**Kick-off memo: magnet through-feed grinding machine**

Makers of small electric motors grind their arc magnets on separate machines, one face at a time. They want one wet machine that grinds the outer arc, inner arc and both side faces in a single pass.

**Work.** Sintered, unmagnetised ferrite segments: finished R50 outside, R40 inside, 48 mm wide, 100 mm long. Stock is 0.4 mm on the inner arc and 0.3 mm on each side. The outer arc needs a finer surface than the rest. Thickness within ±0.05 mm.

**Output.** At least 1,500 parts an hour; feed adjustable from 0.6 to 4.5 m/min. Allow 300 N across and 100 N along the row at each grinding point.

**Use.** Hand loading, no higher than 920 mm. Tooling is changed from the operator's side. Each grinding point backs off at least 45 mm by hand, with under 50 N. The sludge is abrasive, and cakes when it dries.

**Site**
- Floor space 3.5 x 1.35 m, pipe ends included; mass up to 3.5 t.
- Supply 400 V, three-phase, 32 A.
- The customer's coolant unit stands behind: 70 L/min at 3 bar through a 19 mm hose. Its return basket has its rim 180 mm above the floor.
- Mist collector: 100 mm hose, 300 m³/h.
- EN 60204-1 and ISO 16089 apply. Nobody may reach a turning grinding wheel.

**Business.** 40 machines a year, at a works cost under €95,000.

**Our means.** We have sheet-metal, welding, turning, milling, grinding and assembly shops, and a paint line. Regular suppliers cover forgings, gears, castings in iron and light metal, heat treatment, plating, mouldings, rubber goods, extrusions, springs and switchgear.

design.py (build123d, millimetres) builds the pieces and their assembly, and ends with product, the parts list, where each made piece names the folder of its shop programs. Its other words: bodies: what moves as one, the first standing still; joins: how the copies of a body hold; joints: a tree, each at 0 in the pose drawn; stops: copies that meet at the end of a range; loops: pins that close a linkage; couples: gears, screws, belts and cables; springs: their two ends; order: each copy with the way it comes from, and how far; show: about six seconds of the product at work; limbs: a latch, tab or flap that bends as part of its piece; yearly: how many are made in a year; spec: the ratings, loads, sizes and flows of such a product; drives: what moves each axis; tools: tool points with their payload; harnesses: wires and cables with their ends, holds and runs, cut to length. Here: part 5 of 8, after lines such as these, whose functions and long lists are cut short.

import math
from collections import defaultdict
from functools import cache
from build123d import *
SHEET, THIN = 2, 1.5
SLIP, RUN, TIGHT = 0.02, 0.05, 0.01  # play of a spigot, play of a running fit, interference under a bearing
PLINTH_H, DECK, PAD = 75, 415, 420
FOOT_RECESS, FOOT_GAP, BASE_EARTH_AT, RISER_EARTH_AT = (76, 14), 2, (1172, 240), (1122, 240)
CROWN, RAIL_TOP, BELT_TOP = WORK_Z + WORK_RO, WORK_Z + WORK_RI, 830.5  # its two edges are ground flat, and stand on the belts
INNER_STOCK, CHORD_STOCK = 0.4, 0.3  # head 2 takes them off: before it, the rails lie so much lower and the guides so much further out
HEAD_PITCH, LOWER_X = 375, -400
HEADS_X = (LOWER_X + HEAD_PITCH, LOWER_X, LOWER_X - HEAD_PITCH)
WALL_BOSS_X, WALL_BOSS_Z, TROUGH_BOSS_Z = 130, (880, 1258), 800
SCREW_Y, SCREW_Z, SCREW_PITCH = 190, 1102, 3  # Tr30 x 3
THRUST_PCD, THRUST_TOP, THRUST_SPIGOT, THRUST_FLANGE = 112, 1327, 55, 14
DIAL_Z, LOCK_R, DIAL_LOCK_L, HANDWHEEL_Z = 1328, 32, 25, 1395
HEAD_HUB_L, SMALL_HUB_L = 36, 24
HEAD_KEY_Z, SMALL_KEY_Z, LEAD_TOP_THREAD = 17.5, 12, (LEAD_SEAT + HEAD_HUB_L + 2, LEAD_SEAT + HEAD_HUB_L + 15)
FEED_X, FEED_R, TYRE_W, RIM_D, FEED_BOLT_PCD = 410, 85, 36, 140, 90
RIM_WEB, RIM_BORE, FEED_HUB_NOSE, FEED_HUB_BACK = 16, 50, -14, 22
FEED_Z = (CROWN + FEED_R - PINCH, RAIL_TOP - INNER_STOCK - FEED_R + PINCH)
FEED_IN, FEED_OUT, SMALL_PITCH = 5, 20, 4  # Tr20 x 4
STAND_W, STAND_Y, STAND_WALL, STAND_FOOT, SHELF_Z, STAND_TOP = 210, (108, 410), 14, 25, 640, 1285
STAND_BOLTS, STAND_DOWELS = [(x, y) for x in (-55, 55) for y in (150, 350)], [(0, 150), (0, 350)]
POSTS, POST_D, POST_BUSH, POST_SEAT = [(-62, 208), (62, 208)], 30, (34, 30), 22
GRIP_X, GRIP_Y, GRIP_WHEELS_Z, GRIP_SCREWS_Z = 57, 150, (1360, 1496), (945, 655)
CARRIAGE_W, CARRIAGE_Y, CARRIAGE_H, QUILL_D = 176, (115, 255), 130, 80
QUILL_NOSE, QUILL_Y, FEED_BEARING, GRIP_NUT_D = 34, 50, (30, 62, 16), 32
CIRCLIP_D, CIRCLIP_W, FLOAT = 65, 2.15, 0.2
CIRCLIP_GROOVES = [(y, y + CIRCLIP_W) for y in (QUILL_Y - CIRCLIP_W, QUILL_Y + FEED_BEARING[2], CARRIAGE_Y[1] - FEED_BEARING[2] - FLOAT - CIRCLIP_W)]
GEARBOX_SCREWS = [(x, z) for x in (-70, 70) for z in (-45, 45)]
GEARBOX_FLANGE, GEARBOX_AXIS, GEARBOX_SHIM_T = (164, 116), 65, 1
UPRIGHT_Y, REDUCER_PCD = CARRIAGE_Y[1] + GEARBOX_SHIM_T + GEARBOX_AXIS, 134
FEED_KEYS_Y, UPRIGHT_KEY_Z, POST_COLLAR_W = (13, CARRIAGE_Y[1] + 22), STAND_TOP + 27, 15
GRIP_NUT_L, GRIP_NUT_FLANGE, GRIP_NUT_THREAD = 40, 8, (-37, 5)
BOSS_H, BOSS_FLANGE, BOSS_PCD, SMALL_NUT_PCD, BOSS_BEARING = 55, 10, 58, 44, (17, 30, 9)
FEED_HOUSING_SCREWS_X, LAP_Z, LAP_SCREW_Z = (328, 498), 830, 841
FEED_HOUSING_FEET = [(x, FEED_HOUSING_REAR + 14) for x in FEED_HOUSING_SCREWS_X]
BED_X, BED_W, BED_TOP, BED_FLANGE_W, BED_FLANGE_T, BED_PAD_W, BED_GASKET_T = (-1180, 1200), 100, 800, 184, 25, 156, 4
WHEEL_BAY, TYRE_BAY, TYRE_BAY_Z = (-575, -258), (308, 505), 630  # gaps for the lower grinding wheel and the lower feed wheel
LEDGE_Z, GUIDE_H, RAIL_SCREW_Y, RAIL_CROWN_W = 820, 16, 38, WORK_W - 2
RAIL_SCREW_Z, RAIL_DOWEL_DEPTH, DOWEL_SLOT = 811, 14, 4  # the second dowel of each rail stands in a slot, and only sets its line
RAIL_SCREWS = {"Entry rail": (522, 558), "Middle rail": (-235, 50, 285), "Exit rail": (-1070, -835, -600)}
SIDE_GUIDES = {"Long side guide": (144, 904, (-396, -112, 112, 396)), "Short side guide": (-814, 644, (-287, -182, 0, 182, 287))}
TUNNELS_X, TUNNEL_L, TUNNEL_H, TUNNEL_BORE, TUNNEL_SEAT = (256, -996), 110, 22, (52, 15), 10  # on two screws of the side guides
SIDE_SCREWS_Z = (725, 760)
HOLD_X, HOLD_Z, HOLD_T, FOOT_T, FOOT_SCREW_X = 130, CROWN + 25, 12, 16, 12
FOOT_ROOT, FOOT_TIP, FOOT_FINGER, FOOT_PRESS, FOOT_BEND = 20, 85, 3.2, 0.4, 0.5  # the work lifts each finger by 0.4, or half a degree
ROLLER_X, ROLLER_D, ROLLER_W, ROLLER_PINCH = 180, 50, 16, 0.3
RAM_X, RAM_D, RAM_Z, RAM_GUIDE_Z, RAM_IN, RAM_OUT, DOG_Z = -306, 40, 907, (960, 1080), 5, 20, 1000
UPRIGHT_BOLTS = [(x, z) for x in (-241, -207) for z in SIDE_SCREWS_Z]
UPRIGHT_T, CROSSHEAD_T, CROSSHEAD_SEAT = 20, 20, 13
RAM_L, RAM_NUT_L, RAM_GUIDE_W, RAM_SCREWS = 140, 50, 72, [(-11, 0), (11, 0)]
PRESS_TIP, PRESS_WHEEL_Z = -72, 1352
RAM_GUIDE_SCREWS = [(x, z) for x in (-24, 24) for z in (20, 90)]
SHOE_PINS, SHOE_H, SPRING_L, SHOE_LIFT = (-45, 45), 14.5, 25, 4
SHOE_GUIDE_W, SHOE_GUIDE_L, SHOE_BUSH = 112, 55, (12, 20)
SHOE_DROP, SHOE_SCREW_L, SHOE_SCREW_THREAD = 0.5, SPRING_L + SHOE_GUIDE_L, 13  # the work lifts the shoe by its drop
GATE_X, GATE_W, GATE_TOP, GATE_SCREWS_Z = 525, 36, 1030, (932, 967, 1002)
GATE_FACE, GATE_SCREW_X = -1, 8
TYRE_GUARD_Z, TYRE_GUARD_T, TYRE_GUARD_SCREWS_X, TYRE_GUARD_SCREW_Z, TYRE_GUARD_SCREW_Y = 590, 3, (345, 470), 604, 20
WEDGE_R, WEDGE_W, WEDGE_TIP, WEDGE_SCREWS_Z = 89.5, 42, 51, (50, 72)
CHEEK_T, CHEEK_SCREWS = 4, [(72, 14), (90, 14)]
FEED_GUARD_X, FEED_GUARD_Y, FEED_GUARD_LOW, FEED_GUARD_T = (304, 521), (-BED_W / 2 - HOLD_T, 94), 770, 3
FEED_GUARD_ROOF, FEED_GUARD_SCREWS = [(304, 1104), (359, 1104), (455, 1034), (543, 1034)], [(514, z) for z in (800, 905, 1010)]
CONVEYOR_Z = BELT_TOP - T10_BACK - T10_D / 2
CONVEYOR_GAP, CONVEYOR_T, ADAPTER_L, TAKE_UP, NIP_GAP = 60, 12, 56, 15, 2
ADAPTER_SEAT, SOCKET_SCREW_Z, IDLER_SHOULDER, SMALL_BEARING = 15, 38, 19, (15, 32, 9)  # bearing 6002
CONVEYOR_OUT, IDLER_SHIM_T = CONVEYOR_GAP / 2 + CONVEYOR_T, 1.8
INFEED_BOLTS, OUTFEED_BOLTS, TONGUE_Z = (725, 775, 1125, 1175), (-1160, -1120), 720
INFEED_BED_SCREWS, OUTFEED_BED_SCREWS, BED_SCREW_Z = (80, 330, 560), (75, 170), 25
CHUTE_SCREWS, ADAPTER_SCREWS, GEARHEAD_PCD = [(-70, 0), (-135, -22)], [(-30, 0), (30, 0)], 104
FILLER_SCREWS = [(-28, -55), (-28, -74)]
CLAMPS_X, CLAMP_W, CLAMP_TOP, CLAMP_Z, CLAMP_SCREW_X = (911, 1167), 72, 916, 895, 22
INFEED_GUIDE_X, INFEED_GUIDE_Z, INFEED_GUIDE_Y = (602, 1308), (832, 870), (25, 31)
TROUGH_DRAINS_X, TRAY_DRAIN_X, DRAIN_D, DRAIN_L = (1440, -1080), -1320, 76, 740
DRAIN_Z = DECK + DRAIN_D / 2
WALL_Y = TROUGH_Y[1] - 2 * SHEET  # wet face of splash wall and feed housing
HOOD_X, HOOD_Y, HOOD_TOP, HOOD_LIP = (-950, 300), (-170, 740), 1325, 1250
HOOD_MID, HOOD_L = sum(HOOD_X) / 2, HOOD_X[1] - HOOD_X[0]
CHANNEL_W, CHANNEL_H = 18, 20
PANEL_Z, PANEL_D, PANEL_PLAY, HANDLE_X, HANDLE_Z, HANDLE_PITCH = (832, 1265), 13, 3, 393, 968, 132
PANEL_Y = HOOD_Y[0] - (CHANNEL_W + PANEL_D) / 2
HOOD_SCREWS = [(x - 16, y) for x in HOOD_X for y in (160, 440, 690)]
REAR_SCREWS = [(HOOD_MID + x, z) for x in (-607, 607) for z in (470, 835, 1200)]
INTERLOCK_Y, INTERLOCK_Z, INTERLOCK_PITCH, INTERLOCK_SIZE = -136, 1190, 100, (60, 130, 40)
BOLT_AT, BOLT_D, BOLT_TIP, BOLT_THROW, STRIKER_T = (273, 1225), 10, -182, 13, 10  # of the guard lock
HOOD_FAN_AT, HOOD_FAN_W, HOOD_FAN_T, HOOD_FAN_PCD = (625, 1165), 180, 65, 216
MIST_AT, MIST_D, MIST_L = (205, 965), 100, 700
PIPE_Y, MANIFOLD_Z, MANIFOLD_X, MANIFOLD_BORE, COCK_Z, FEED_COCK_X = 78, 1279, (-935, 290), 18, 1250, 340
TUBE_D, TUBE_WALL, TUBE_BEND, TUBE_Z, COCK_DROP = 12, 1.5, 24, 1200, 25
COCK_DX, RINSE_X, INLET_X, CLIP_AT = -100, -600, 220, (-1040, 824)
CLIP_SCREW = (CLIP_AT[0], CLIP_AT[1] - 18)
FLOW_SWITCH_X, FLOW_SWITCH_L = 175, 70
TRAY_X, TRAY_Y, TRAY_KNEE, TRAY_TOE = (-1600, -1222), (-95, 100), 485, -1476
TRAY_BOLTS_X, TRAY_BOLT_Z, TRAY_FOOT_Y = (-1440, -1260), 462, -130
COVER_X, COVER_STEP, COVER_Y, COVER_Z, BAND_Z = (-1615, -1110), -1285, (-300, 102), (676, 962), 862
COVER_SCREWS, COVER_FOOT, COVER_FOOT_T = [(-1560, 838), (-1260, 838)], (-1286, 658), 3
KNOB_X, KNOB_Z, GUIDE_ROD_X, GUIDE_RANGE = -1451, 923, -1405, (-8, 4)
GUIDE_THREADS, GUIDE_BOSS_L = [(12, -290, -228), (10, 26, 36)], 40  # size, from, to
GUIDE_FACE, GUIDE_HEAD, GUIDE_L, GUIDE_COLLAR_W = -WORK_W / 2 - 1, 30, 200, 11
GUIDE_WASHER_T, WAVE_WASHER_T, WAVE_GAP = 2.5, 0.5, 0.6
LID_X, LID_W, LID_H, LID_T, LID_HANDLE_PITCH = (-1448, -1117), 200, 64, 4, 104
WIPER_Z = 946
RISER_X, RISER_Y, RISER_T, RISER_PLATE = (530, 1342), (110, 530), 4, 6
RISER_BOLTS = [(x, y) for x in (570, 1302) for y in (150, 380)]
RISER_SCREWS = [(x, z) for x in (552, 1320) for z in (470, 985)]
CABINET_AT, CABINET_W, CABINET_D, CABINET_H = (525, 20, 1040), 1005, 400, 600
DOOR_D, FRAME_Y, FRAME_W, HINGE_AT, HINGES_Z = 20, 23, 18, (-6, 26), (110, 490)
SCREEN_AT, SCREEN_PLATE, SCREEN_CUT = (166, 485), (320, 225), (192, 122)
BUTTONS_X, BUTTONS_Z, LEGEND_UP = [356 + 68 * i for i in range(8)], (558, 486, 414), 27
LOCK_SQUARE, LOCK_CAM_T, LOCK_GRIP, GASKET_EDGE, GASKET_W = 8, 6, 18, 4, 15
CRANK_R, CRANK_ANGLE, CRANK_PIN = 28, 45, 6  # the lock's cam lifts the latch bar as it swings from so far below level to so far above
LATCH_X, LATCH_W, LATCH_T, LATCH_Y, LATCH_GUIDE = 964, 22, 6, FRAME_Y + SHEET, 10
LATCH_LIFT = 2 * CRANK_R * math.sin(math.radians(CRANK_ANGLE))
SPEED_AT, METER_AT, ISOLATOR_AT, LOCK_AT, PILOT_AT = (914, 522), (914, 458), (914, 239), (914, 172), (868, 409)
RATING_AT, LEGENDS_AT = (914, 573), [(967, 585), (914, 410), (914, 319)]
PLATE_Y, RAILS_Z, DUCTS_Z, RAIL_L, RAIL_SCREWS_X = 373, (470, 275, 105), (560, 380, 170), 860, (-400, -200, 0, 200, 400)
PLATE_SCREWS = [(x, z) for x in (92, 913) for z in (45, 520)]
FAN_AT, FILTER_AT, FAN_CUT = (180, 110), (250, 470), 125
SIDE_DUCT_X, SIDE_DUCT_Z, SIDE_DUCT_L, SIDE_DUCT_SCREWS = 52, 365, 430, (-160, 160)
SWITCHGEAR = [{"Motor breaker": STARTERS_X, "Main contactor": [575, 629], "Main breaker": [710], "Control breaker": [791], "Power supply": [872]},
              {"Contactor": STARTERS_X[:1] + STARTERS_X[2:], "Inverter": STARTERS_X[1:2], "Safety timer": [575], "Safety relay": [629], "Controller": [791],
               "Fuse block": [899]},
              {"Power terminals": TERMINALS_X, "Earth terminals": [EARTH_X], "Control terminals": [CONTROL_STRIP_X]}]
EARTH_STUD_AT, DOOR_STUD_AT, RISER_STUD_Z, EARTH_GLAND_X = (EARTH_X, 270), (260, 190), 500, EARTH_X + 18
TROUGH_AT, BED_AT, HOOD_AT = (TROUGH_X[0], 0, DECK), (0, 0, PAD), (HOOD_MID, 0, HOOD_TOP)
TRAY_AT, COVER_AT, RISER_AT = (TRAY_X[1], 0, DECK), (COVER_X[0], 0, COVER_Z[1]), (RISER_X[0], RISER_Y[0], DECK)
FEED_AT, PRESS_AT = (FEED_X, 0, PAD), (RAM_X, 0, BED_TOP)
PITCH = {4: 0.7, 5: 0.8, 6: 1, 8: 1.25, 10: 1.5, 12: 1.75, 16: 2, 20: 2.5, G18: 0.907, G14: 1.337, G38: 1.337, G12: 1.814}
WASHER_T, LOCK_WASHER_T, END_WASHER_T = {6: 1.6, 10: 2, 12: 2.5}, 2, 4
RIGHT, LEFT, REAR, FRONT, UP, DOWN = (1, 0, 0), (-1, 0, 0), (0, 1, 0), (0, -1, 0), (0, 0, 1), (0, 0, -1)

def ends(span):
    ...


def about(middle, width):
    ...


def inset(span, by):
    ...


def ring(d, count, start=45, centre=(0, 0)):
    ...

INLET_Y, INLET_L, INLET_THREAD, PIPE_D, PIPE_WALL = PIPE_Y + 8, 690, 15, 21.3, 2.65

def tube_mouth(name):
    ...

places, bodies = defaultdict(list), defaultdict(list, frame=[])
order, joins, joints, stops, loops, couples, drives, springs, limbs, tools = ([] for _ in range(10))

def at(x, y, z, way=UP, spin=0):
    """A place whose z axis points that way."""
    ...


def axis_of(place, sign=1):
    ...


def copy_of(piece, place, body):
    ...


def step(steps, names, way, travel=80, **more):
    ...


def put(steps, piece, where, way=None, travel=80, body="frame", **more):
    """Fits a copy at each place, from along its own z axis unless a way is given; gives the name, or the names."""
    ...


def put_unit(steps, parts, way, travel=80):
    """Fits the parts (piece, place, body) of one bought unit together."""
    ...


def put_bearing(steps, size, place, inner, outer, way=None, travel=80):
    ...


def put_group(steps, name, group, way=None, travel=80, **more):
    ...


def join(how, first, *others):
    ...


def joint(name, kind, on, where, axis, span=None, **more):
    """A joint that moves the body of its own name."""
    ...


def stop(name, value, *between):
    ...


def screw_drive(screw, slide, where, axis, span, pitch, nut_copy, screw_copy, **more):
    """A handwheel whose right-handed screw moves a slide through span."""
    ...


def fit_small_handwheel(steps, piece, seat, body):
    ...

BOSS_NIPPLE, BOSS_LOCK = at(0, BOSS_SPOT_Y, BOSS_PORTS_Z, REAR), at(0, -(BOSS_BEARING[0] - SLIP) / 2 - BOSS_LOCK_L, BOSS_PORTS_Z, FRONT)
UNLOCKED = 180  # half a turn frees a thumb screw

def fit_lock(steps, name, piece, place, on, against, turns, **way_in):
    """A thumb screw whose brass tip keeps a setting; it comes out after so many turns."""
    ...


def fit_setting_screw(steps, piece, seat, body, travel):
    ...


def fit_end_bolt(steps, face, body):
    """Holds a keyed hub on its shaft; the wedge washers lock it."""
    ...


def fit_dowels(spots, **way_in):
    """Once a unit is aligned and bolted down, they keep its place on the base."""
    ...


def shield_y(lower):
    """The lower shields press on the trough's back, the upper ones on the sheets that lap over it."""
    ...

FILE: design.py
def build_carriage(name, place):
    carriage, wheel, rear = f"{name} carriage", f"{name} feed wheel", CARRIAGE_Y[1]
    along = place * at(0, 0, 0, REAR)
    steps = []
    casting = put(steps, "Feed carriage", place, body=carriage)
    seat = place * Pos(-GRIP_X, GRIP_Y, CARRIAGE_H / 2)
    nut = put(steps, "Grip nut", seat, body=carriage)
    put(steps, "Cap screw M5x16", [seat * Pos(x, y, GRIP_NUT_FLANGE) for x, y in ring(SMALL_NUT_PCD, 3, 90)], body=carriage)
    for way in (UP, DOWN):
        bushes = [place * at(x, y, way[2] * (CARRIAGE_H / 2 - POST_BUSH[1] - 1), way) for x, y in POSTS]
        join("press", casting, *put(steps, "Post bush", bushes, body=carriage))
    put(steps, "Circlip 62", along * Pos(0, 0, CIRCLIP_GROOVES[1][0]), FRONT, body=carriage)
    front_ring, _ = put_bearing(steps, 6206, along * Pos(0, 0, QUILL_Y), wheel, carriage, FRONT)
    put(steps, "Circlip 62", along * Pos(0, 0, QUILL_Y - 2), FRONT, body=carriage)
    join("press", casting, put(steps, "Lip seal", along * Pos(0, 0, QUILL_NOSE + 2), FRONT, body=carriage))
    shaft = put(steps, "Feed shaft", along, REAR, 300, wheel)
    put(steps, "Circlip 62", along * Pos(0, 0, CIRCLIP_GROOVES[2][0]), REAR, body=carriage)
    join("press", shaft, front_ring, put_bearing(steps, 6206, along * Pos(0, 0, rear - FEED_BEARING[2]), wheel, carriage, REAR)[0])
    put(steps, "Key 8x7x32", [along * Pos(0, 8.5, y) for y in FEED_KEYS_Y], axis_of(place, -1), 20, wheel)
    put(steps, "Gearbox shim", place * Pos(0, rear, 0), REAR, body=carriage)
    flange = rear + GEARBOX_SHIM_T
    gearbox = [("Bevel gearbox", place * Pos(0, flange, 0), carriage), ("Bevel gearbox output", along * Pos(0, 0, flange + 2), wheel),
               ("Bevel gearbox input", place * Pos(0, UPRIGHT_Y, 0), f"{name} sleeve")]
    _, output, sleeve = put_unit(steps, gearbox, REAR)
    put(steps, "Cap screw M8x25", [place * at(x, flange + 10, z, REAR) for x, z in GEARBOX_SCREWS], travel=140, body=carriage)
    return steps, casting, nut, output, sleeve


def build_feed_unit():
    stand = []
    put(stand, "Feed stand", Pos(FEED_AT))
    footstep, _ = put_bearing(stand, 6002, Pos(FEED_X, UPRIGHT_Y, SHELF_Z - SMALL_BEARING[2]), "feed", "frame", UP, 30)
    post_x, post_y = FEED_X + POSTS[0][0], POSTS[0][1]
    joint("feed", "hinge", "frame", (FEED_X, UPRIGHT_Y, STAND_TOP), UP)
    collars = []
    for name, z, side in zip(("upper", "lower"), FEED_Z, (1, -1)):
        steps, casting, nut, output, sleeve = build_carriage(name, Pos(FEED_X, 0, z) * Rot(0, 90 - 90 * side, 0))
        put_group(stand, f"{name} carriage", steps, FRONT, 300)
        span = sorted((-side * FEED_IN, side * FEED_OUT))
        below, above = put(stand, "Clamp collar 30", [Pos(post_x, post_y, z - CARRIAGE_H / 2 + span[0] - POST_COLLAR_W), Pos(post_x, post_y, z + CARRIAGE_H / 2 + span[1])], FRONT, 250)
        collars += [below, above]
        screw = f"{name.capitalize()} grip screw-1"
        screw_drive(f"{name} grip handwheel", f"{name} carriage", (FEED_X - side * GRIP_X, GRIP_Y, STAND_TOP), UP, span, SMALL_PITCH, nut, screw,
                    after={f"{name} grip lock": UNLOCKED})
        stop(f"{name} carriage", span[0], casting, below)
        stop(f"{name} carriage", span[1], casting, above)
        joint(f"{name} feed wheel", "hinge", f"{name} carriage", (FEED_X, 0, z), (0, side, 0))
        joint(f"{name} sleeve", "hinge", f"{name} carriage", (FEED_X, UPRIGHT_Y, z), UP)
        # The shaft turns the sleeve by a feather key, not by gears
        couples.append({"follows": f"{name} sleeve", "drive": "feed", "ratio": 1, "between": [sleeve, "Upright shaft-1"]})
        couples.append({"follows": f"{name} feed wheel", "drive": f"{name} sleeve", "ratio": 1, "between": [output, sleeve], "unit": True})
    posts = put(stand, "Feed post", [Pos(FEED_X + x, y, SHELF_Z - POST_SEAT) for x, y in POSTS], UP, 700)
    join("clamp", posts[0], *collars)
    for (x, y), way in zip(POSTS, (LEFT, RIGHT)):
        put(stand, "Set screw M8x25", at(FEED_X + x + way[0] * ((POST_D - RUN) / 2 + 25), y, STAND_TOP - 15, way))
    shaft = []
    join("press", footstep, put(shaft, "Upright shaft", Pos(FEED_X, UPRIGHT_Y, SHELF_Z), body="feed"))
    put(shaft, "Key 8x7x50", Pos(FEED_X, UPRIGHT_Y + 8.5, UPRIGHT_KEY_Z), REAR, 20, "feed")
    put_group(stand, "upright shaft", shaft, UP, 700)
    for name, side in (("Upper", 1), ("Lower", -1)):
        fit_setting_screw(stand, f"{name} grip screw", at(FEED_X - side * GRIP_X, GRIP_Y, STAND_TOP, UP, 180), f"{name.lower()} grip handwheel", 660)
    put_group(order, "feed unit", stand, REAR, 300)
    for x, y in STAND_BOLTS:
        put(order, "Cap screw M12x45", Pos(FEED_X + x, y, PAD + STAND_FOOT), path=[(0, 0, 70), (-x / 2, 0, 0), (0, 480 - y, 0)])
    for x, y in STAND_DOWELS:
        fit_dowels([(FEED_X + x, y)], path=[(0, 0, 70), (0, 480 - y, 0)])


def fit_feed_wheel(name):
    k = ("upper", "lower").index(name)
    z = FEED_Z[k]
    body = f"{name} feed wheel"
    along = Pos(FEED_X, 0, z) * Rot(0, 180 * k, 0) * at(0, 0, 0, REAR)
    shield = put(order, ("Upper quill shield", "Quill shield")[k], at(FEED_X, shield_y(k), z, FRONT), body=f"{name} carriage", path=[(0, -210, 0), (0, 0, 300)])
    join("press", f"Feed carriage-{k + 1}", shield)  # the rubber is stretched over the quill by hand
    if name == "lower":
        put(order, "Rear tyre guard", Pos(FEED_AT), path=[(0, -170, 0), (0, 0, 300)])
        put(order, "Button screw M6x12", [Pos(x, TYRE_GUARD_SCREW_Y, TYRE_BAY_Z + SHEET) for x in TYRE_GUARD_SCREWS_X])
    put(order, "Feed hub", along, FRONT, 110, body)
    fit_end_bolt(order, at(FEED_X, FEED_HUB_NOSE, z, FRONT), body)
    wheel = []
    join("glue", put(wheel, "Feed rim", along, body=body), put(wheel, f"{name.capitalize()} tyre", along, body=body))
    put_group(order, f"{name} feed wheel", wheel, path=[(0, -100, 0), (0, 0, 300)])
    bolts = ring(FEED_BOLT_PCD, 4, 0, (FEED_X, z))
    put(order, "Washer M10", [at(u, -RIM_WEB / 2, v, FRONT) for u, v in bolts], body=body)
    put(order, "Hex bolt M10x35", [at(u, -RIM_WEB / 2 - WASHER_T[10], v, FRONT) for u, v in bolts], body=body)


def fit_feed_guard():
    """Over the upper feed wheel; it is screwed to the gate's post."""
    guard = []
    roof = put(guard, "Feed guard", Pos(FEED_AT))
    join("weld", roof, put(guard, "Feed guard front", Pos(FEED_AT), FRONT))
    put_group(order, "feed guard", guard, path=[(0, -115, 0), (0, 0, 300)])
    put(order, "Button screw M6x12", [at(x, FEED_GUARD_Y[0] - FEED_GUARD_T, z, FRONT) for x, z in FEED_GUARD_SCREWS])


def fit_tube(piece, x, way_in=((0, 0, -36), (0, -150, 0), (0, 0, 300))):
    """Into the cock at x. Its jet is screwed in with thread sealant, with the fan across the work."""
    number = [round(place.position.X) for place in places["Cock"]].index(x) + 1
    steps, socket = [], Pos(x, PIPE_Y, TUBE_Z)
    tube = put(steps, piece, socket)
    put(steps, "Fan jet", socket * tube_mouth(piece).location, travel=20)
    put_group(order, f"tube {number}", steps, path=way_in)
    join("crimp", f"Cock-{number}", tube)  # the cock's nut swages an olive onto the tube
    return tube


def fit_rinse_pipe():
    pipe = fit_tube("Rinse pipe", RINSE_X, [(0, 0, -14), (-25, 0, 0), (0, 0, 55), (0, -350, 0)])
    join("snap", pipe, put(order, "Pipe clip", Pos(CLIP_AT[0], PIPE_Y, CLIP_AT[1]), path=[(0, 0, -22), (-80, 0, 0), (0, -200, 0), (0, 0, 200)]))
    put(order, "Cap screw M6x40", at(CLIP_SCREW[0], PIPE_Y - 12, CLIP_SCREW[1], FRONT))


def fit_cock(steps, name, x):
    place = Pos(x, PIPE_Y, COCK_Z)
    cock, lever = put_unit(steps, [("Cock", place, "frame"), ("Cock lever", place * Pos(0, 0, -COCK_DROP), name)], DOWN, 30)
    joint(name, "hinge", "frame", (x, PIPE_Y, COCK_Z - COCK_DROP), FRONT, [0, 90], holds_by=[cock, lever])


def build_coolant():
    wall = []
    sheet = put(wall, "Splash wall", Pos(HOOD_AT))
    join("weld", sheet, put(wall, "Mist pipe", at(MIST_AT[0], WALL_Y + SHEET, MIST_AT[1], REAR)))
    join("glue", sheet, put(wall, "Wall seal", Pos(HOOD_AT), UP, 500))
    put_group(order, "splash wall", wall, path=[(0, -170, 0), (0, 0, 600)])
    bosses = [head + x for head in HEADS_X for x in (-WALL_BOSS_X, WALL_BOSS_X)]
    put(order, "Button screw M6x12", [at(x, WALL_Y, WALL_BOSS_Z[0], FRONT) for x in bosses])
    manifold = []
    put(manifold, "Manifold", Pos(0, PIPE_Y, MANIFOLD_Z))
    put(manifold, "Plug", at(MANIFOLD_X[0], PIPE_Y, MANIFOLD_Z, LEFT))
    for number, x in enumerate(HEADS_X, 1):
        fit_cock(manifold, f"head {number} cock", x + COCK_DX)
    fit_cock(manifold, "rinse cock", RINSE_X)
    put_group(order, "manifold", manifold, FRONT, 300)
    put(order, "Cap screw M6x50", [at(x, 2 * PIPE_Y - WALL_Y, WALL_BOSS_Z[1], FRONT) for x in bosses])


def build_conveyor(name, x, length, side, bed_screws, bolts):
    """side: 1 if the gearmotor stands behind, -1 if in front."""
    title, drive, idler = name.capitalize(), f"{name} belt", f"{name} idler"
    out, back = (0, side, 0), (0, -side, 0)
    near, far = (f"{title} {word} side" for word in ("rear", "front")[::side])
    origin = Pos(x, 0, CONVEYOR_Z)
    shaft, axle = at(x, 0, CONVEYOR_Z, out, 90 - 90 * side), at(x + length, 0, CONVEYOR_Z, REAR)
    screws = [(u, BED_SCREW_Z) for u in bed_screws]
    steps = []
    put(steps, near, origin)
    put(steps, f"{title} slider bed", origin, back)
    put(steps, "Chute" if side < 0 else "Belt filler", origin, back)
    screws += CHUTE_SCREWS if side < 0 else FILLER_SCREWS
    put(steps, "Cap screw M6x25", [origin * at(u, side * CONVEYOR_OUT, v, out) for u, v in screws])
    put_bearing(steps, 6002, shaft * Pos(0, 0, CONVEYOR_GAP / 2), drive, "frame", back)
    put(steps, "Conveyor shaft", shaft, out, 100, drive)
    put(steps, "Key 5x5x25", shaft * Pos(0, 4.5, 0), DOWN, 20, drive)
    head = put(steps, "Drive pulley", shaft, back, 90, drive)
    aside = []
    put(aside, "Idler axle", axle)
    _, rear_ring = put_bearing(aside, 6002, axle * Pos(0, 0, IDLER_SHOULDER), "frame", idler, REAR)
    tail, outer = put(aside, "Idler pulley", axle, FRONT, 90, idler), IDLER_SHOULDER + SMALL_BEARING[2]
    join("press", tail, rear_ring, put_bearing(aside, 6002, axle * Pos(0, 0, -outer), "frame", idler, FRONT)[1])
    for way in (FRONT, REAR):
        put(aside, "Shim ring 15", at(x + length, way[1] * outer, CONVEYOR_Z, way))
    put_group(steps, f"{name} idler", aside, RIGHT, 100)
    belt = put(steps, f"{title} belt", origin, back, 90)
    aside = []
    put(aside, far, origin)
    put_bearing(aside, 6002, shaft * Pos(0, 0, -CONVEYOR_GAP / 2 - SMALL_BEARING[2]), drive, "frame", out)
    put_group(steps, f"{name} side", aside, back)
    put(steps, "Cap screw M6x25", [origin * at(u, -side * CONVEYOR_OUT, v, back) for u, v in screws])
    put(steps, "Cap screw M6x35", [origin * at(length - TAKE_UP + 35, y, 0, RIGHT) for y in ends(CONVEYOR_GAP + CONVEYOR_T)])
    adapter = shaft * Pos(0, 0, CONVEYOR_OUT)
    put(steps, "Motor adapter", adapter)
    put(steps, "Cap screw M6x25", [adapter * Pos(u, v, ADAPTER_SEAT) for u, v in ADAPTER_SCREWS])
    face = adapter * Pos(0, 0, ADAPTER_L) * Rot(0, 180, 0)
    motor = put_unit(steps, [("Belt gearmotor", face, "frame"), ("Belt gearmotor shaft", face, drive)], out)
    put(steps, "Cap screw M6x70", [adapter * Pos(u, v, ADAPTER_L + 60) for u, v in ring(GEARHEAD_PCD, 4)], travel=160)
    put(steps, "Set screw M6x8", adapter * at(0, 13, SOCKET_SCREW_Z, REAR), body=drive)
    put_group(order, f"{name} conveyor", steps, UP, 200)
    put(order, "Cap screw M8x85", [at(u, -CONVEYOR_OUT, TONGUE_Z, FRONT) for u in bolts], travel=100)
    joint(drive, "hinge", "frame", (x, 0, CONVEYOR_Z), FRONT)
    joint(idler, "hinge", "frame", (x + length, 0, CONVEYOR_Z), FRONT)
    couples.append({"follows": idler, "drive": drive, "between": [tail, head], "belt": belt})
    drives.append({"joint": drive, "by": motor, "rated": 8, "peak": 14, "speed": 150})  # 25 rpm, 6 m/min


def build_tray():
    tray = []
    floor = put(tray, "Tray", Pos(TRAY_AT))
    end = put(tray, "Tray end", Pos(TRAY_AT), RIGHT)
    front, back = put(tray, "Tray front", Pos(TRAY_AT), FRONT), put(tray, "Tray back", Pos(TRAY_AT), REAR)
    join("weld", floor, end, front, back)
    join("weld", end, front, back)
    join("weld", back, put(tray, "Drain stub", at(TRAY_DRAIN_X, TRAY_Y[1], DRAIN_Z, REAR)))
    bolts = [(x, TRAY_BOLT_Z) for x in TRAY_BOLTS_X]
    join("press", front, *put(tray, "Clinch nut M6", [at(x, TRAY_Y[0] + SHEET, z, REAR) for x, z in bolts + [COVER_FOOT]]))
    join("press", back, *put(tray, "Clinch nut M6", [at(x, TRAY_Y[1] - SHEET, z, FRONT) for x, z in COVER_SCREWS]))
    put(tray, "Tray bracket", Pos(TRAY_AT), FRONT)
    put(tray, "Button screw M6x12", [at(x, TRAY_Y[0] - RISER_T, z, FRONT) for x, z in bolts])
    put(tray, "Cover foot", Pos(COVER_FOOT[0], TRAY_Y[0], COVER_FOOT[1]), FRONT)
    put(tray, "Button screw M6x12", at(COVER_FOOT[0], TRAY_Y[0] - COVER_FOOT_T, COVER_FOOT[1], FRONT))
    put_group(order, "tray", tray, LEFT, 400)
    put(order, "Cap screw M8x25", [Pos(x, TRAY_FOOT_Y, DECK + RISER_T) for x in TRAY_BOLTS_X])


def build_rails():
    over_rim = [(0, 0, 50), (0, -350, 0)]
    for name, row in RAIL_SCREWS.items():
        join("press", "Rail bed-1", *put(order, "Dowel 8x24", [Pos(x, 0, BED_TOP - RAIL_DOWEL_DEPTH) for x in (row[0], row[-1])], path=[(0, 0, 18), (0, -120, 0)]))
        put(order, name, Pos(row[0], 0, BED_TOP))
        put(order, "Cap screw M8x25", [Pos(x, y, RAIL_SCREW_Z) for x in row for y in (-RAIL_SCREW_Y, RAIL_SCREW_Y)], travel=40)
    for name, (middle, _, row) in SIDE_GUIDES.items():
        stock, top = CHORD_STOCK * (middle > LOWER_X), LEDGE_Z + GUIDE_H
        for side in (1, -1):
            put(order, name, at(middle, side * (RAIL_SCREW_Y + stock), LEDGE_Z, UP, 90 - 90 * side), path=over_rim)
            put(order, "Cap screw M6x30", [Pos(middle + x, side * RAIL_SCREW_Y, top) for x in row if middle + x not in TUNNELS_X], path=over_rim)
    put(order, "Tunnel", [Pos(x, 0, top) for x in TUNNELS_X], path=over_rim)
    put(order, "Cap screw M6x40", [Pos(x, y, top + TUNNEL_SEAT) for x in TUNNELS_X for y in (-RAIL_SCREW_Y, RAIL_SCREW_Y)])


def fit_presser_foot(number, side):
    """Before (1) or behind (-1) an upper wheel."""
    steps, x, face = [], HEADS_X[number - 1] + side * HOLD_X, -BED_W / 2 - HOLD_T
    name = f"head {number} {'entry' if side > 0 else 'exit'} foot"
    put(steps, "Hold down bracket", Pos(x, -BED_W / 2, HOLD_Z))
    put(steps, "Foot arm", Pos(x, 0, HOLD_Z), REAR)
    place = at(x, 0, HOLD_Z, UP, 90 + 90 * side)
    foot = put(steps, "Presser foot", place, REAR)
    put(steps, "Cap screw M6x70", [at(u, face, HOLD_Z, FRONT) for u in about(x, 2 * FOOT_SCREW_X)])
    put_group(order, name, steps, path=[(side * 35, 0, 0), (0, -100, 0)])
    put(order, "Cap screw M8x25", [at(x, face, z, FRONT) for z in SIDE_SCREWS_Z])
    root = FOOT_ROOT + 6
    limbs.append({"name": name, "of": foot, "box": [(root, -FOOT_T, -30), (FOOT_TIP + 1, FOOT_T, 0)],
                  "at": spot(place, root, 0, -10), "axis": (0, side, 0), "range": [0, 2 * FOOT_BEND]})


def fit_roller(number):
    steps, x, z, body = [], HEADS_X[number - 1] + ROLLER_X, HOLD_Z - ROLLER_PINCH, f"head {number} roller"
    front, wheel = -BED_W / 2, at(x, -ROLLER_W / 2, z, REAR)
    put(steps, "Hold down bracket", Pos(x, front, z))
    put(steps, "Roller stud", at(x, front, z, REAR))
    put_unit(steps, [("Roller hub", wheel, "frame"), ("Roller", wheel, body)], REAR)
    put(steps, "Washer M6", wheel * Pos(0, 0, ROLLER_W))
    put(steps, "Button screw M6x12", wheel * Pos(0, 0, ROLLER_W + WASHER_T[6]))
    put(steps, "Cap screw M6x25", at(x, front - HOLD_T, z, FRONT))
    put_group(order, f"roller {number}", steps, FRONT, 100)
    put(order, "Cap screw M8x25", [at(x, front - HOLD_T, level, FRONT) for level in SIDE_SCREWS_Z])
    joint(body, "hinge", "frame", (x, 0, z), REAR)


def fit_nip_cheek(steps, way):
    face = Pos(FEED_X, way[1] * WEDGE_W / 2, CROWN)
    put(steps, "Nip cheek", face * Pos(0, way[1] * CHEEK_T / 2, 0), path=[(0, 15 * way[1], 0), (-25, 0, 0), (0, 300 * way[1], 20)])
    put(steps, "Button screw M6x16", [face * at(x, way[1] * CHEEK_T, z, way) for x, z in CHEEK_SCREWS])


def build_hold_downs():
    front = -BED_W / 2
    for number in (1, 3):
        for side in (1, -1):
            fit_presser_foot(number, side)
        fit_roller(number)
    put(order, "Front tyre guard", Pos(FEED_AT), path=[(0, -40, 0), (0, 0, 300)])
    put(order, "Button screw M6x12", [at(x, front - TYRE_GUARD_T, TYRE_GUARD_SCREW_Z, FRONT) for x in TYRE_GUARD_SCREWS_X])
    gate = []
    put(gate, "Gate post", Pos(GATE_X, front, CROWN))
    put(gate, "Gate", Pos(GATE_X, 0, CROWN), REAR)
    put(gate, "Cap screw M8x25", [at(GATE_X + GATE_SCREW_X, front - HOLD_T, z, FRONT) for z in GATE_SCREWS_Z])
    put(gate, "Nip wedge", Pos(FEED_X, 0, CROWN), LEFT)
    put(gate, "Cap screw M6x35", [at(GATE_X + GATE_W / 2, 0, CROWN + z, RIGHT) for z in WEDGE_SCREWS_Z])
    fit_nip_cheek(gate, REAR)
    put_group(order, "gate", gate, FRONT, 100)
    put(order, "Cap screw M8x25", [at(GATE_X, front - HOLD_T, z, FRONT) for z in SIDE_SCREWS_Z])


def build_pressure_unit():
    ram, shoe, screw = "pressure ram", "pressure shoe", "pressure handwheel"
    lower = []
    rod = put(lower, "Pressure ram", Pos(RAM_X, 0, RAM_Z), body=ram)
    crosshead = put(lower, "Crosshead", Pos(LOWER_X, 0, RAM_Z), DOWN, body=ram)
    put(lower, "Cap screw M6x25", [at(RAM_X + x, y, RAM_Z - CROSSHEAD_SEAT, DOWN) for x, y in RAM_SCREWS], body=ram)
    pins, seat = [LOWER_X + x for x in SHOE_PINS], CROWN - SHOE_DROP + SHOE_H
    top = RAM_Z - CROSSHEAD_T + SHOE_GUIDE_L
    for z, way in ((top - SHOE_BUSH[1], UP), (RAM_Z - CROSSHEAD_T + SHOE_BUSH[1], DOWN)):
        join("press", crosshead, *put(lower, "Shoe bush", [at(x, 0, z, way) for x in pins], body=ram))
    coils = put(lower, "Shoe spring", [Pos(x, 0, seat) for x in pins], DOWN, body=ram)
    springs.extend({"copy": coil, "from": [ram, (x, 0, seat + SPRING_L)], "to": [shoe, (x, 0, seat)]} for coil, x in zip(coils, pins))
    sole = put(lower, "Pressure shoe", Pos(LOWER_X, 0, CROWN - SHOE_DROP), DOWN, body=shoe)
    bolts = put(lower, "Shoulder screw", [Pos(x, 0, top) for x in pins], travel=130, body=shoe)
    steps = []
    put(steps, "Ram guide", Pos(RAM_X, 0, RAM_GUIDE_Z[0]))
    put_group(steps, "ram", lower, DOWN, 100)
    dog_seat = at(RAM_X + RAM_GUIDE_W / 2, 0, DOG_Z, RIGHT)
    put(steps, "Lock washer M10", dog_seat)
    dog = put(steps, "Hex bolt M10x25", dog_seat * Pos(0, 0, LOCK_WASHER_T))
    put(steps, "Grease nipple", at(RAM_X - RAM_GUIDE_W / 2, 0, DOG_Z, LEFT))
    lead = fit_setting_screw(steps, "Pressure screw", Pos(RAM_X, 0, RAM_GUIDE_Z[1]), screw, 110)
    put(steps, "Grease nipple", places["Screw boss"][-1] * BOSS_NIPPLE)
    fit_lock(steps, "pressure lock", "Screw lock", places["Screw boss"][-1] * BOSS_LOCK, "frame", lead, 14)
    face = -BED_W / 2 - UPRIGHT_T
    put(steps, "Pressure upright", Pos(PRESS_AT), FRONT)
    put(steps, "Cap screw M8x35", [at(RAM_X + x, face, RAM_GUIDE_Z[0] + z, FRONT) for x, z in RAM_GUIDE_SCREWS])
    put_group(order, "pressure unit", steps, UP, 700)
    put(order, "Cap screw M10x35", [at(x, face, z, FRONT) for x, z in UPRIGHT_BOLTS])
    screw_drive(screw, ram, (RAM_X, 0, PRESS_WHEEL_Z), UP, [-RAM_IN, RAM_OUT], SMALL_PITCH, rod, lead, after={"pressure lock": UNLOCKED})
    stop(ram, -RAM_IN, rod, dog)
    stop(ram, RAM_OUT, rod, dog)
    joint(shoe, "slide", ram, (LOWER_X, 0, CROWN), UP, [0, SHOE_LIFT])
    stop(shoe, 0, bolts[0], crosshead)
    stop(shoe, SHOE_LIFT, sole, crosshead)


def build_infeed_guides():
    face, back = INFEED_GUIDE_Y
    outside = CONVEYOR_OUT + HOLD_T
    steps = []
    put(steps, "Infeed guide", Pos(INFEED_GUIDE_X[0], face, INFEED_GUIDE_Z[0]))
    put(steps, "Short spacer", [at(x, back, CLAMP_Z, REAR) for x in CLAMPS_X])
    put(steps, "Clamp post", [Pos(x, outside - HOLD_T / 2, CONVEYOR_Z) for x in CLAMPS_X], REAR)
    put(steps, "Clamp lever", [at(x, outside, CLAMP_Z, REAR, spin) for x, spin in zip(CLAMPS_X, (90, -15))], travel=140)
    put(steps, "Long spacer", [at(x, face, CLAMP_Z, FRONT) for x in CLAMPS_X], travel=110)
    put(steps, "Infeed guide", Pos(INFEED_GUIDE_X[0], -back, INFEED_GUIDE_Z[0]), FRONT)
    put(steps, "Short spacer", [at(x, -back, CLAMP_Z, FRONT) for x in CLAMPS_X])
    put(steps, "Clamp post", [Pos(x, HOLD_T / 2 - outside, CONVEYOR_Z) for x in CLAMPS_X], FRONT)
    put(steps, "Wing nut M10", [at(x, -outside, CLAMP_Z, FRONT, 20) for x in CLAMPS_X])
    put_group(order, "infeed guides", steps, UP, 100)
    for way in (FRONT, REAR):
        put(order, "Cap screw M6x20", [at(x + u, way[1] * outside, CONVEYOR_Z, way) for x in CLAMPS_X for u in (-CLAMP_SCREW_X, CLAMP_SCREW_X)],
            path=[(0, way[1] * 22, 0), (0, 0, -10), (150, 0, 0), (0, 0, 180), (0, -350, 0)])


def build_hood():
    hood = []
    shell = put(hood, "Hood", Pos(HOOD_AT))
    sides = put(hood, "Hood left side", Pos(HOOD_AT), LEFT), put(hood, "Hood right side", Pos(HOOD_AT), RIGHT)
    y, middle = HOOD_Y[0] - CHANNEL_W / 2, (LAP_Z + PANEL_Z[1]) / 2
    guides = put(hood, "Panel guide", [at(x, y, middle, UP, spin) for x, spin in zip(HOOD_X, (0, 180))], FRONT)
    sill = put(hood, "Panel sill", Pos(HOOD_MID, y, LAP_Z) * Rot(0, -90, 0), FRONT)
    join("weld", shell, *sides, *guides, sill)
    for side, screws in zip(sides, (REAR_SCREWS[:3], REAR_SCREWS[3:])):
        join("press", side, *put(hood, "Clinch nut M6", [at(x, HOOD_Y[1] - SHEET, z, FRONT) for x, z in screws]))
    inside, bolt = HOOD_X[1] - SHEET, at(BOLT_AT[0], INTERLOCK_Y, BOLT_AT[1], FRONT)
    lock = [copy_of("Interlock switch", at(inside, INTERLOCK_Y, INTERLOCK_Z, LEFT), "frame"), copy_of("Interlock bolt", bolt, "guard lock")]
    step(hood, lock, None, path=[(0, 30, 0), (-80, 0, 0), (0, 0, -800)])
    joint("guard lock", "slide", "frame", tuple(bolt.position), REAR, [0, BOLT_THROW])
    drives.append({"joint": "guard lock", "by": lock, "rated": 10, "peak": 20, "speed": 100})
    put(hood, "Hood fan", at(inside, *HOOD_FAN_AT, LEFT), path=[(-80, 0, 0), (0, 0, -900)])
    screws = [(INTERLOCK_Y, z) for z in about(INTERLOCK_Z, INTERLOCK_PITCH)] + ring(HOOD_FAN_PCD, 4, centre=HOOD_FAN_AT)
    put(hood, "Button screw M5x8", [at(HOOD_X[1], y, z, RIGHT) for y, z in screws])
    put_group(order, "hood", hood, UP, 1050)
    put(order, "Button screw M6x12", [Pos(x, y, DECK + SHEET) for x, y in HOOD_SCREWS], path=[(0, 0, 40), (-50, 0, 0), (0, 700, 0)])
    put(order, "Grommet", Pos(RAM_X, 0, HOOD_TOP))
    put(order, "Flow switch", at(FLOW_SWITCH_X, WALL_Y, MANIFOLD_Z, REAR), path=[(0, 40, 0), (0, 0, -80), (0, 700, 0)])
    put(order, "Inlet pipe", at(INLET_X, INLET_Y, MANIFOLD_Z, REAR), travel=700)
    put(order, "Hose tail", at(INLET_X, INLET_Y + INLET_L, MANIFOLD_Z, REAR))
    put(order, "Elbow", Pos(FEED_COCK_X, PIPE_Y, MANIFOLD_Z), RIGHT)
    fit_cock(order, "feed cock", FEED_COCK_X)

    housing = []
    shell, back = put(housing, "Feed housing", Pos(FEED_AT)), put(housing, "Feed housing back", Pos(FEED_AT), REAR)
    join("weld", shell, back)
    join("weld", put(housing, "Feed housing side", Pos(FEED_AT), RIGHT), shell, back)
    join("weld", shell, put(housing, "Feed housing wing", Pos(FEED_AT), FRONT))
    put_group(order, "feed housing", housing, UP, 1150)
    put(order, "Button screw M6x12", [at(x, WALL_Y, LAP_SCREW_Z, FRONT) for x in FEED_HOUSING_SCREWS_X], path=[(0, -25, 0), (0, 0, 105), (0, -350, 0)])
    put(order, "Button screw M6x12", [Pos(x, y, DECK + SHEET) for x, y in FEED_HOUSING_FEET])
    fit_tube("Feed nozzle", FEED_COCK_X)
    seat = Pos(FEED_X, UPRIGHT_Y, STAND_TOP)
    motor = put_unit(order, [("Feed gearmotor", seat, "frame"), ("Feed gearmotor output", seat * Pos(0, 0, 1), "feed")], UP)
    for x, y in ring(REDUCER_PCD, 4):
        put(order, "Cap screw M8x25", seat * Pos(x, y, 12), path=[(0, 0, 42), (x, y, 0)])
    # 9.5 rpm, 5.1 m/min. In a jam each tyre slips near 100 N m; the inverter limits the torque to what the two gearboxes bear.
    drives.append({"joint": "feed", "by": motor, "rated": 200, "peak": 240, "speed": 57})


def fit_handwheels(housings):
    for name, boss in zip(("Upper", "Lower"), places["Screw boss"]):
        put(order, "Grease nipple", boss * BOSS_NIPPLE)
        fit_lock(order, f"{name.lower()} grip lock", "Screw lock", boss * BOSS_LOCK, "frame", f"{name} grip screw-1", 14, path=[(0, 20, 0), (0, 0, 400)])
    fit_small_handwheel(order, "Grip handwheel", Pos(RAM_X, 0, PRESS_WHEEL_Z), "pressure handwheel")
    for number, x in enumerate(HEADS_X, 1):
        body = f"head {number} handwheel"
        put(order, "Dial", Pos(x, SCREW_Y, DIAL_Z), UP, 130, body)
        fit_lock(order, f"head {number} lock", "Dial lock", Pos(x, SCREW_Y + LOCK_R, THRUST_TOP + DIAL_LOCK_L), body, housings[number], 20)
        put(order, "Key 6x6x25", Pos(x, SCREW_Y + 5.5, HANDWHEEL_Z + HEAD_KEY_Z), REAR, 20, body)
        put(order, "Head handwheel", Pos(x, SCREW_Y, HANDWHEEL_Z), body=body)
        put(order, "Washer M12", Pos(x, SCREW_Y, HANDWHEEL_Z + HEAD_HUB_L), body=body)
        put(order, "Dome nut M12", Pos(x, SCREW_Y, HANDWHEEL_Z + HEAD_HUB_L + WASHER_T[12]), body=body)
    fit_small_handwheel(order, "Grip handwheel", Pos(FEED_X - GRIP_X, GRIP_Y, GRIP_WHEELS_Z[0]), "upper grip handwheel")
    fit_small_handwheel(order, "Small handwheel", Pos(FEED_X + GRIP_X, GRIP_Y, GRIP_WHEELS_Z[1]), "lower grip handwheel")


def build_outfeed_cover():
    inside, top = COVER_Y[0] + SHEET, COVER_Z[1]
    steps = []
    shell = put(steps, "Outfeed cover", Pos(COVER_AT))
    boss = put(steps, "Guide boss", Pos(KNOB_X, inside, KNOB_Z), REAR)
    join("weld", shell, boss, put(steps, "Cover end", Pos(COVER_AT), LEFT), put(steps, "Cover cheek", Pos(COVER_STEP, 0, COVER_Z[0]), RIGHT),
         put(steps, "Wiper plate", Pos(COVER_AT), RIGHT))
    put(steps, "Wiper", Pos(COVER_X[1], 0, WIPER_Z), LEFT)
    put(steps, "Wiper knob", at(COVER_X[1] + SHEET, 0, WIPER_Z, RIGHT))
    seat, behind = at(KNOB_X, COVER_Y[0] - GUIDE_WASHER_T, KNOB_Z, FRONT), at(KNOB_X, inside + GUIDE_BOSS_L, KNOB_Z, REAR)
    wave = put(steps, "Wave washer M14", behind, DOWN, 300)  # its friction keeps the guide's setting
    collar = put(steps, "Clamp collar 14", behind * Pos(0, 0, WAVE_GAP), DOWN, 300, "guide handwheel")
    screw = put(steps, "Guide screw", seat, FRONT, 300, "guide handwheel")
    join("clamp", screw, collar)
    guide = put(steps, "Outfeed guide", Pos(KNOB_X, GUIDE_FACE, KNOB_Z), body="outfeed guide", path=[(0, 60, 0), (0, 0, -300)])
    stations = GUIDE_FACE - GUIDE_HEAD + GUIDE_RANGE[0] - GUIDE_COLLAR_W, GUIDE_FACE + GUIDE_RANGE[1]
    collars = put(steps, "Clamp collar 14", [at(GUIDE_ROD_X, y, KNOB_Z, REAR) for y in stations], DOWN, 300)
    rod = put(steps, "Guide rod", at(GUIDE_ROD_X, inside, KNOB_Z, REAR), REAR, 420)
    join("press", boss, rod)
    join("clamp", rod, *collars)
    put(steps, "Nylon washer M14", at(KNOB_X, COVER_Y[0], KNOB_Z, FRONT))
    fit_small_handwheel(steps, "Guide handwheel", seat, "guide handwheel")
    put_group(order, "outfeed cover", steps, UP, 400)
    put(order, "Button screw M6x12", [at(x, COVER_Y[1], z, REAR) for x, z in COVER_SCREWS])
    screw_drive("guide handwheel", "outfeed guide", (KNOB_X, COVER_Y[0], KNOB_Z), REAR, GUIDE_RANGE, PITCH[12], guide, screw, holds_by=[wave, collar])
    for value, collar in zip(GUIDE_RANGE, collars):
        stop("outfeed guide", value, guide, collar)

    lid, middle = [], sum(LID_X) / 2
    arch = put(lid, "Lid", Pos(middle, 0, top), body="lid")
    for x, way in zip(inset(LID_X, LID_T / 2), (LEFT, RIGHT)):
        join("glue", arch, put(lid, "Lid end", Pos(x, 0, top), way, body="lid"))
    put(lid, "Lid handle", Pos(middle, 0, top + LID_H), body="lid")
    put(lid, "Button screw M6x12", [at(middle + x, 0, top + LID_H - LID_T, DOWN) for x in ends(LID_HANDLE_PITCH)], body="lid")
    put_group(order, "lid", lid, UP)
    joint("lid", "slide", "frame", (middle, 0, top), UP, [0, 120], comes_out=True)
    stop("lid", 0, arch, shell)


BUTTONS = [["Stop button", "Red lamp"] + ["Green lamp"] * 6, ["Yellow button", "Selector"] + ["Green button"] * 6, ["Yellow button", "Selector"] + ["Red button"] * 6]

def build_switch_panel(cabinet):
    steps, face, middle = [], PLATE_Y - 3, CABINET_W / 2
    put(steps, "Mounting plate", cabinet * Pos(0, PLATE_Y, 0))
    rails = put(steps, "Mounting rail", [cabinet * at(middle, face, z, FRONT) for z in RAILS_Z])
    put(steps, "Wiring duct", [cabinet * at(middle, face, z, FRONT) for z in DUCTS_Z])
    put(steps, "Button screw M5x8", [cabinet * at(middle + x, face - 1, z, FRONT) for x in RAIL_SCREWS_X for z in RAILS_Z + DUCTS_Z])
    put(steps, "Side duct", cabinet * at(SIDE_DUCT_X, face, SIDE_DUCT_Z, FRONT, 90))
    put(steps, "Button screw M5x8", [cabinet * at(SIDE_DUCT_X, face - 1, SIDE_DUCT_Z + z, FRONT) for z in SIDE_DUCT_SCREWS])
    for rail_copy, z, row in zip(rails, RAILS_Z, SWITCHGEAR):
        for piece, spots in row.items():
            join("snap", rail_copy, *put(steps, piece, [cabinet * at(x, face - 7.5, z, FRONT) for x in spots]))
    return steps


def build_door(cabinet):
    door = "cabinet door"
    steps = []

    def on_door(x, z, y=0):
        return cabinet * at(x, y, z, FRONT)

    sheet = put(steps, "Cabinet door", cabinet, body=door)
    join("weld", sheet, *put(steps, "Door hinge", [cabinet * Pos(*HINGE_AT, z) for z in HINGES_Z], LEFT, body=door))
    join("weld", sheet, put(steps, "Earth stud", cabinet * at(DOOR_STUD_AT[0], SHEET, DOOR_STUD_AT[1], REAR), body=door))
    posts = put(steps, "Latch post", [cabinet * at(LATCH_X, SHEET, z, REAR) for z in HINGES_Z], body=door)
    join("weld", sheet, *posts)
    join("glue", sheet, put(steps, "Door gasket", cabinet, REAR, body=door), put(steps, "Screen plate", cabinet, FRONT, body=door))
    for piece, place in (("Touch screen", on_door(*SCREEN_AT, -3)), ("Speed setter", on_door(*SPEED_AT)),
                         ("Load meter", on_door(*METER_AT)), ("Pilot lamp", on_door(*PILOT_AT))):
        join("snap", sheet, put(steps, piece, place, travel=110, body=door))  # the screen is drawn tight by its own screw clamps
    grid = [(piece, x, z) for row, z in zip(BUTTONS, BUTTONS_Z) for piece, x in zip(row, BUTTONS_X)]
    for kind in dict.fromkeys(piece for piece, _, _ in grid[1:]):
        put(steps, kind, [on_door(x, z) for piece, x, z in grid if piece == kind], body=door)
    for name, fixed, moving, place, kind, span in (("emergency stop", "Stop button", "Stop mushroom", on_door(*grid[0][1:]), "slide", [0, 4]),
                                                   ("isolator", "Isolator plate", "Isolator handle", on_door(*ISOLATOR_AT), "hinge", [-90, 0])):
        pair = put_unit(steps, [(fixed, place, door), (moving, place, name)], FRONT)
        joint(name, kind, door, tuple(place.position), REAR, span, holds_by=pair)
    put(steps, "Contact block", [on_door(x, z) for _, x, z in grid], REAR, body=door)
    put(steps, "Isolator switch", on_door(*ISOLATOR_AT), REAR, body=door)
    lock = on_door(*LOCK_AT)
    pair = put_unit(steps, [("Lock barrel", lock, door), ("Lock insert", lock, "cabinet lock")], FRONT)
    put(steps, "Lock nut", lock * at(0, 0, -SHEET, DOWN), body=door)
    tongue, crank = lock * at(0, 0, -LOCK_GRIP, DOWN, CRANK_ANGLE), []
    join("press", put(crank, "Lock cam", tongue, body="cabinet lock"), put(crank, "Dowel 6x14", tongue * Pos(CRANK_R, 0, 0), body="cabinet lock"))
    put_group(steps, "lock cam", crank, REAR)
    put(steps, "Washer M6", tongue * Pos(0, 0, LOCK_CAM_T), body="cabinet lock")
    put(steps, "Button screw M6x12", tongue * Pos(0, 0, LOCK_CAM_T + WASHER_T[6]), body="cabinet lock")  # with thread lock
    joint("cabinet lock", "hinge", door, tuple(lock.position), FRONT, [0, 2 * CRANK_ANGLE], holds_by=pair)
    bar, necks = put(steps, "Latch bar", cabinet * Pos(LATCH_X, LATCH_Y, 0), REAR, body="latch bar"), LATCH_Y + LATCH_T + FLOAT
    for piece, y in (("Large washer M6", necks), ("Button screw M6x12", necks + WASHER_T[6])):
        put(steps, piece, [cabinet * at(LATCH_X, y, z, REAR) for z in HINGES_Z], body=door)
    joint("latch bar", "slide", door, spot(cabinet, LATCH_X, LATCH_Y, HINGES_Z[0]), UP, [0, LATCH_LIFT])
    for value in (0, LATCH_LIFT):
        stop("latch bar", value, bar, posts[0])
    loops.append({"between": ["latch bar", "cabinet lock"], "type": "slot", "at": spot(tongue, CRANK_R, 0, 10), "axis": REAR, "along": RIGHT})
    legends = [(x, z + LEGEND_UP) for _, x, z in grid] + LEGENDS_AT
    join("glue", sheet, *put(steps, "Legend plate", [on_door(x, z) for x, z in legends], body=door), put(steps, "Rating plate", on_door(*RATING_AT), body=door))
    joint(door, "hinge", "frame", tuple((cabinet * Pos(*HINGE_AT, HINGES_Z[0])).position), DOWN, [0, 105], after={"cabinet lock": 90})
    return steps


def build_cabinet():
    cabinet, top = Pos(CABINET_AT), CABINET_AT[2]
    riser = []
    wall = put(riser, "Riser", Pos(RISER_AT))
    join("weld", wall, put(riser, "Earth stud", at(RISER_EARTH_AT[0], RISER_Y[0] + RISER_T, RISER_STUD_Z, REAR), travel=440))
    join("weld", wall, put(riser, "Riser plate", Pos(RISER_AT), DOWN), put(riser, "Riser plate", Pos(RISER_AT) * Pos(0, 0, top - RISER_PLATE - DECK)))
    put_group(order, "riser", riser, REAR, 400)
    through_back = {bolt: [(sum(RISER_X) / 2 - bolt[0], 0, 0), (0, 400, 0)] for bolt in RISER_BOLTS}
    for bolt, way_in in through_back.items():
        put(order, "Hex bolt M10x25", Pos(*bolt, DECK + RISER_PLATE), path=[(0, 0, 40), *way_in])
    box = []
    shell = put(box, "Cabinet", cabinet)
    sides = put(box, "Cabinet left side", cabinet, LEFT), put(box, "Cabinet right side", cabinet * Pos(CABINET_W - SHEET, 0, 0), RIGHT)
    join("weld", shell, *sides)
    join("weld", put(box, "Cabinet frame", cabinet * Pos(0, FRAME_Y, 0), FRONT), shell, *sides)
    join("weld", sides[0], *put(box, "Cabinet hinge", [cabinet * Pos(*HINGE_AT, z) for z in HINGES_Z], LEFT))
    join("weld", shell, put(box, "Earth stud", cabinet * Pos(*EARTH_STUD_AT, SHEET)))
    put(box, "Standoff", [cabinet * at(x, PLATE_Y, z, REAR) for x, z in PLATE_SCREWS], FRONT, 400)
    put(box, "Button screw M6x12", [cabinet * at(x, CABINET_D, z, REAR) for x, z in PLATE_SCREWS])
    put_group(order, "cabinet", box, UP, 650)
    put(order, "Hex bolt M10x25", [Pos(x, y, top + SHEET) for x, y in RISER_BOLTS])
    for bolt, way_in in through_back.items():
        put(order, "Nut M10", at(*bolt, top - RISER_PLATE, DOWN), path=[(0, 0, -40), *way_in])
    put_group(order, "switch panel", build_switch_panel(cabinet), FRONT, 400)
    put(order, "Button screw M6x12", [cabinet * at(x, PLATE_Y - 3, z, FRONT) for x, z in PLATE_SCREWS])
    for piece, (y, z) in (("Filter fan", FAN_AT), ("Outlet filter", FILTER_AT)):
        join("snap", sides[1], put(order, piece, cabinet * at(CABINET_W, y, z, RIGHT)))


def hang_door(steps):
    put_group(order, "door", steps, path=[(-14, 0, 0), (0, -300, 0)])
    for number, leaf in enumerate(places["Cabinet hinge"], 1):
        join("press", f"Cabinet hinge-{number}", put(order, "Hinge pin", leaf))


def fit_panels():
    put(order, "Riser cover", Pos(RISER_AT), REAR)
    put(order, "Button screw M6x12", [at(x, RISER_Y[1] + SHEET, z, REAR) for x, z in RISER_SCREWS])
    rear = []
    put(rear, "Rear panel", Pos(HOOD_AT))
    panel = []
    sheet = put(panel, "Front panel", Pos(HOOD_MID, PANEL_Y, PANEL_Z[0]), body="front panel")
    join("weld", sheet, put(panel, "Striker", at(BOLT_AT[0], PANEL_Y + THIN, BOLT_AT[1], REAR), body="front panel"))
    for steps, face, way, body in ((rear, HOOD_Y[1] + THIN, REAR, "frame"), (panel, PANEL_Y, FRONT, "front panel")):
        handles = [at(HOOD_MID + x, face, HANDLE_Z, way, 90) for x in (-HANDLE_X, HANDLE_X)]
        put(steps, "Panel handle", handles, body=body)
        put(steps, "Button screw M6x12", [handle * at(u, 0, -THIN, DOWN) for handle in handles for u in ends(HANDLE_PITCH)], body=body)
    join("glue", sheet, put(panel, "Interlock magnet", at(BOLT_AT[0], PANEL_Y + THIN, INTERLOCK_Z - 30, REAR), body="front panel"))
    put_group(order, "rear panel", rear, REAR)
    put(order, "Button screw M6x12", [at(x, HOOD_Y[1] + THIN, z, REAR) for x, z in REAR_SCREWS])
    put_group(order, "front panel", panel, UP, 520)
    order[-1]["aside"] = {"Interlock bolt-1": (0, BOLT_THROW, 0)}
    joint("front panel", "slide", "frame", (HOOD_MID, PANEL_Y, PANEL_Z[0]), UP, [0, 440], comes_out=True, holds_by="hand",
          after={"guard lock": BOLT_THROW})
    stop("front panel", 0, sheet, "Panel sill-1")
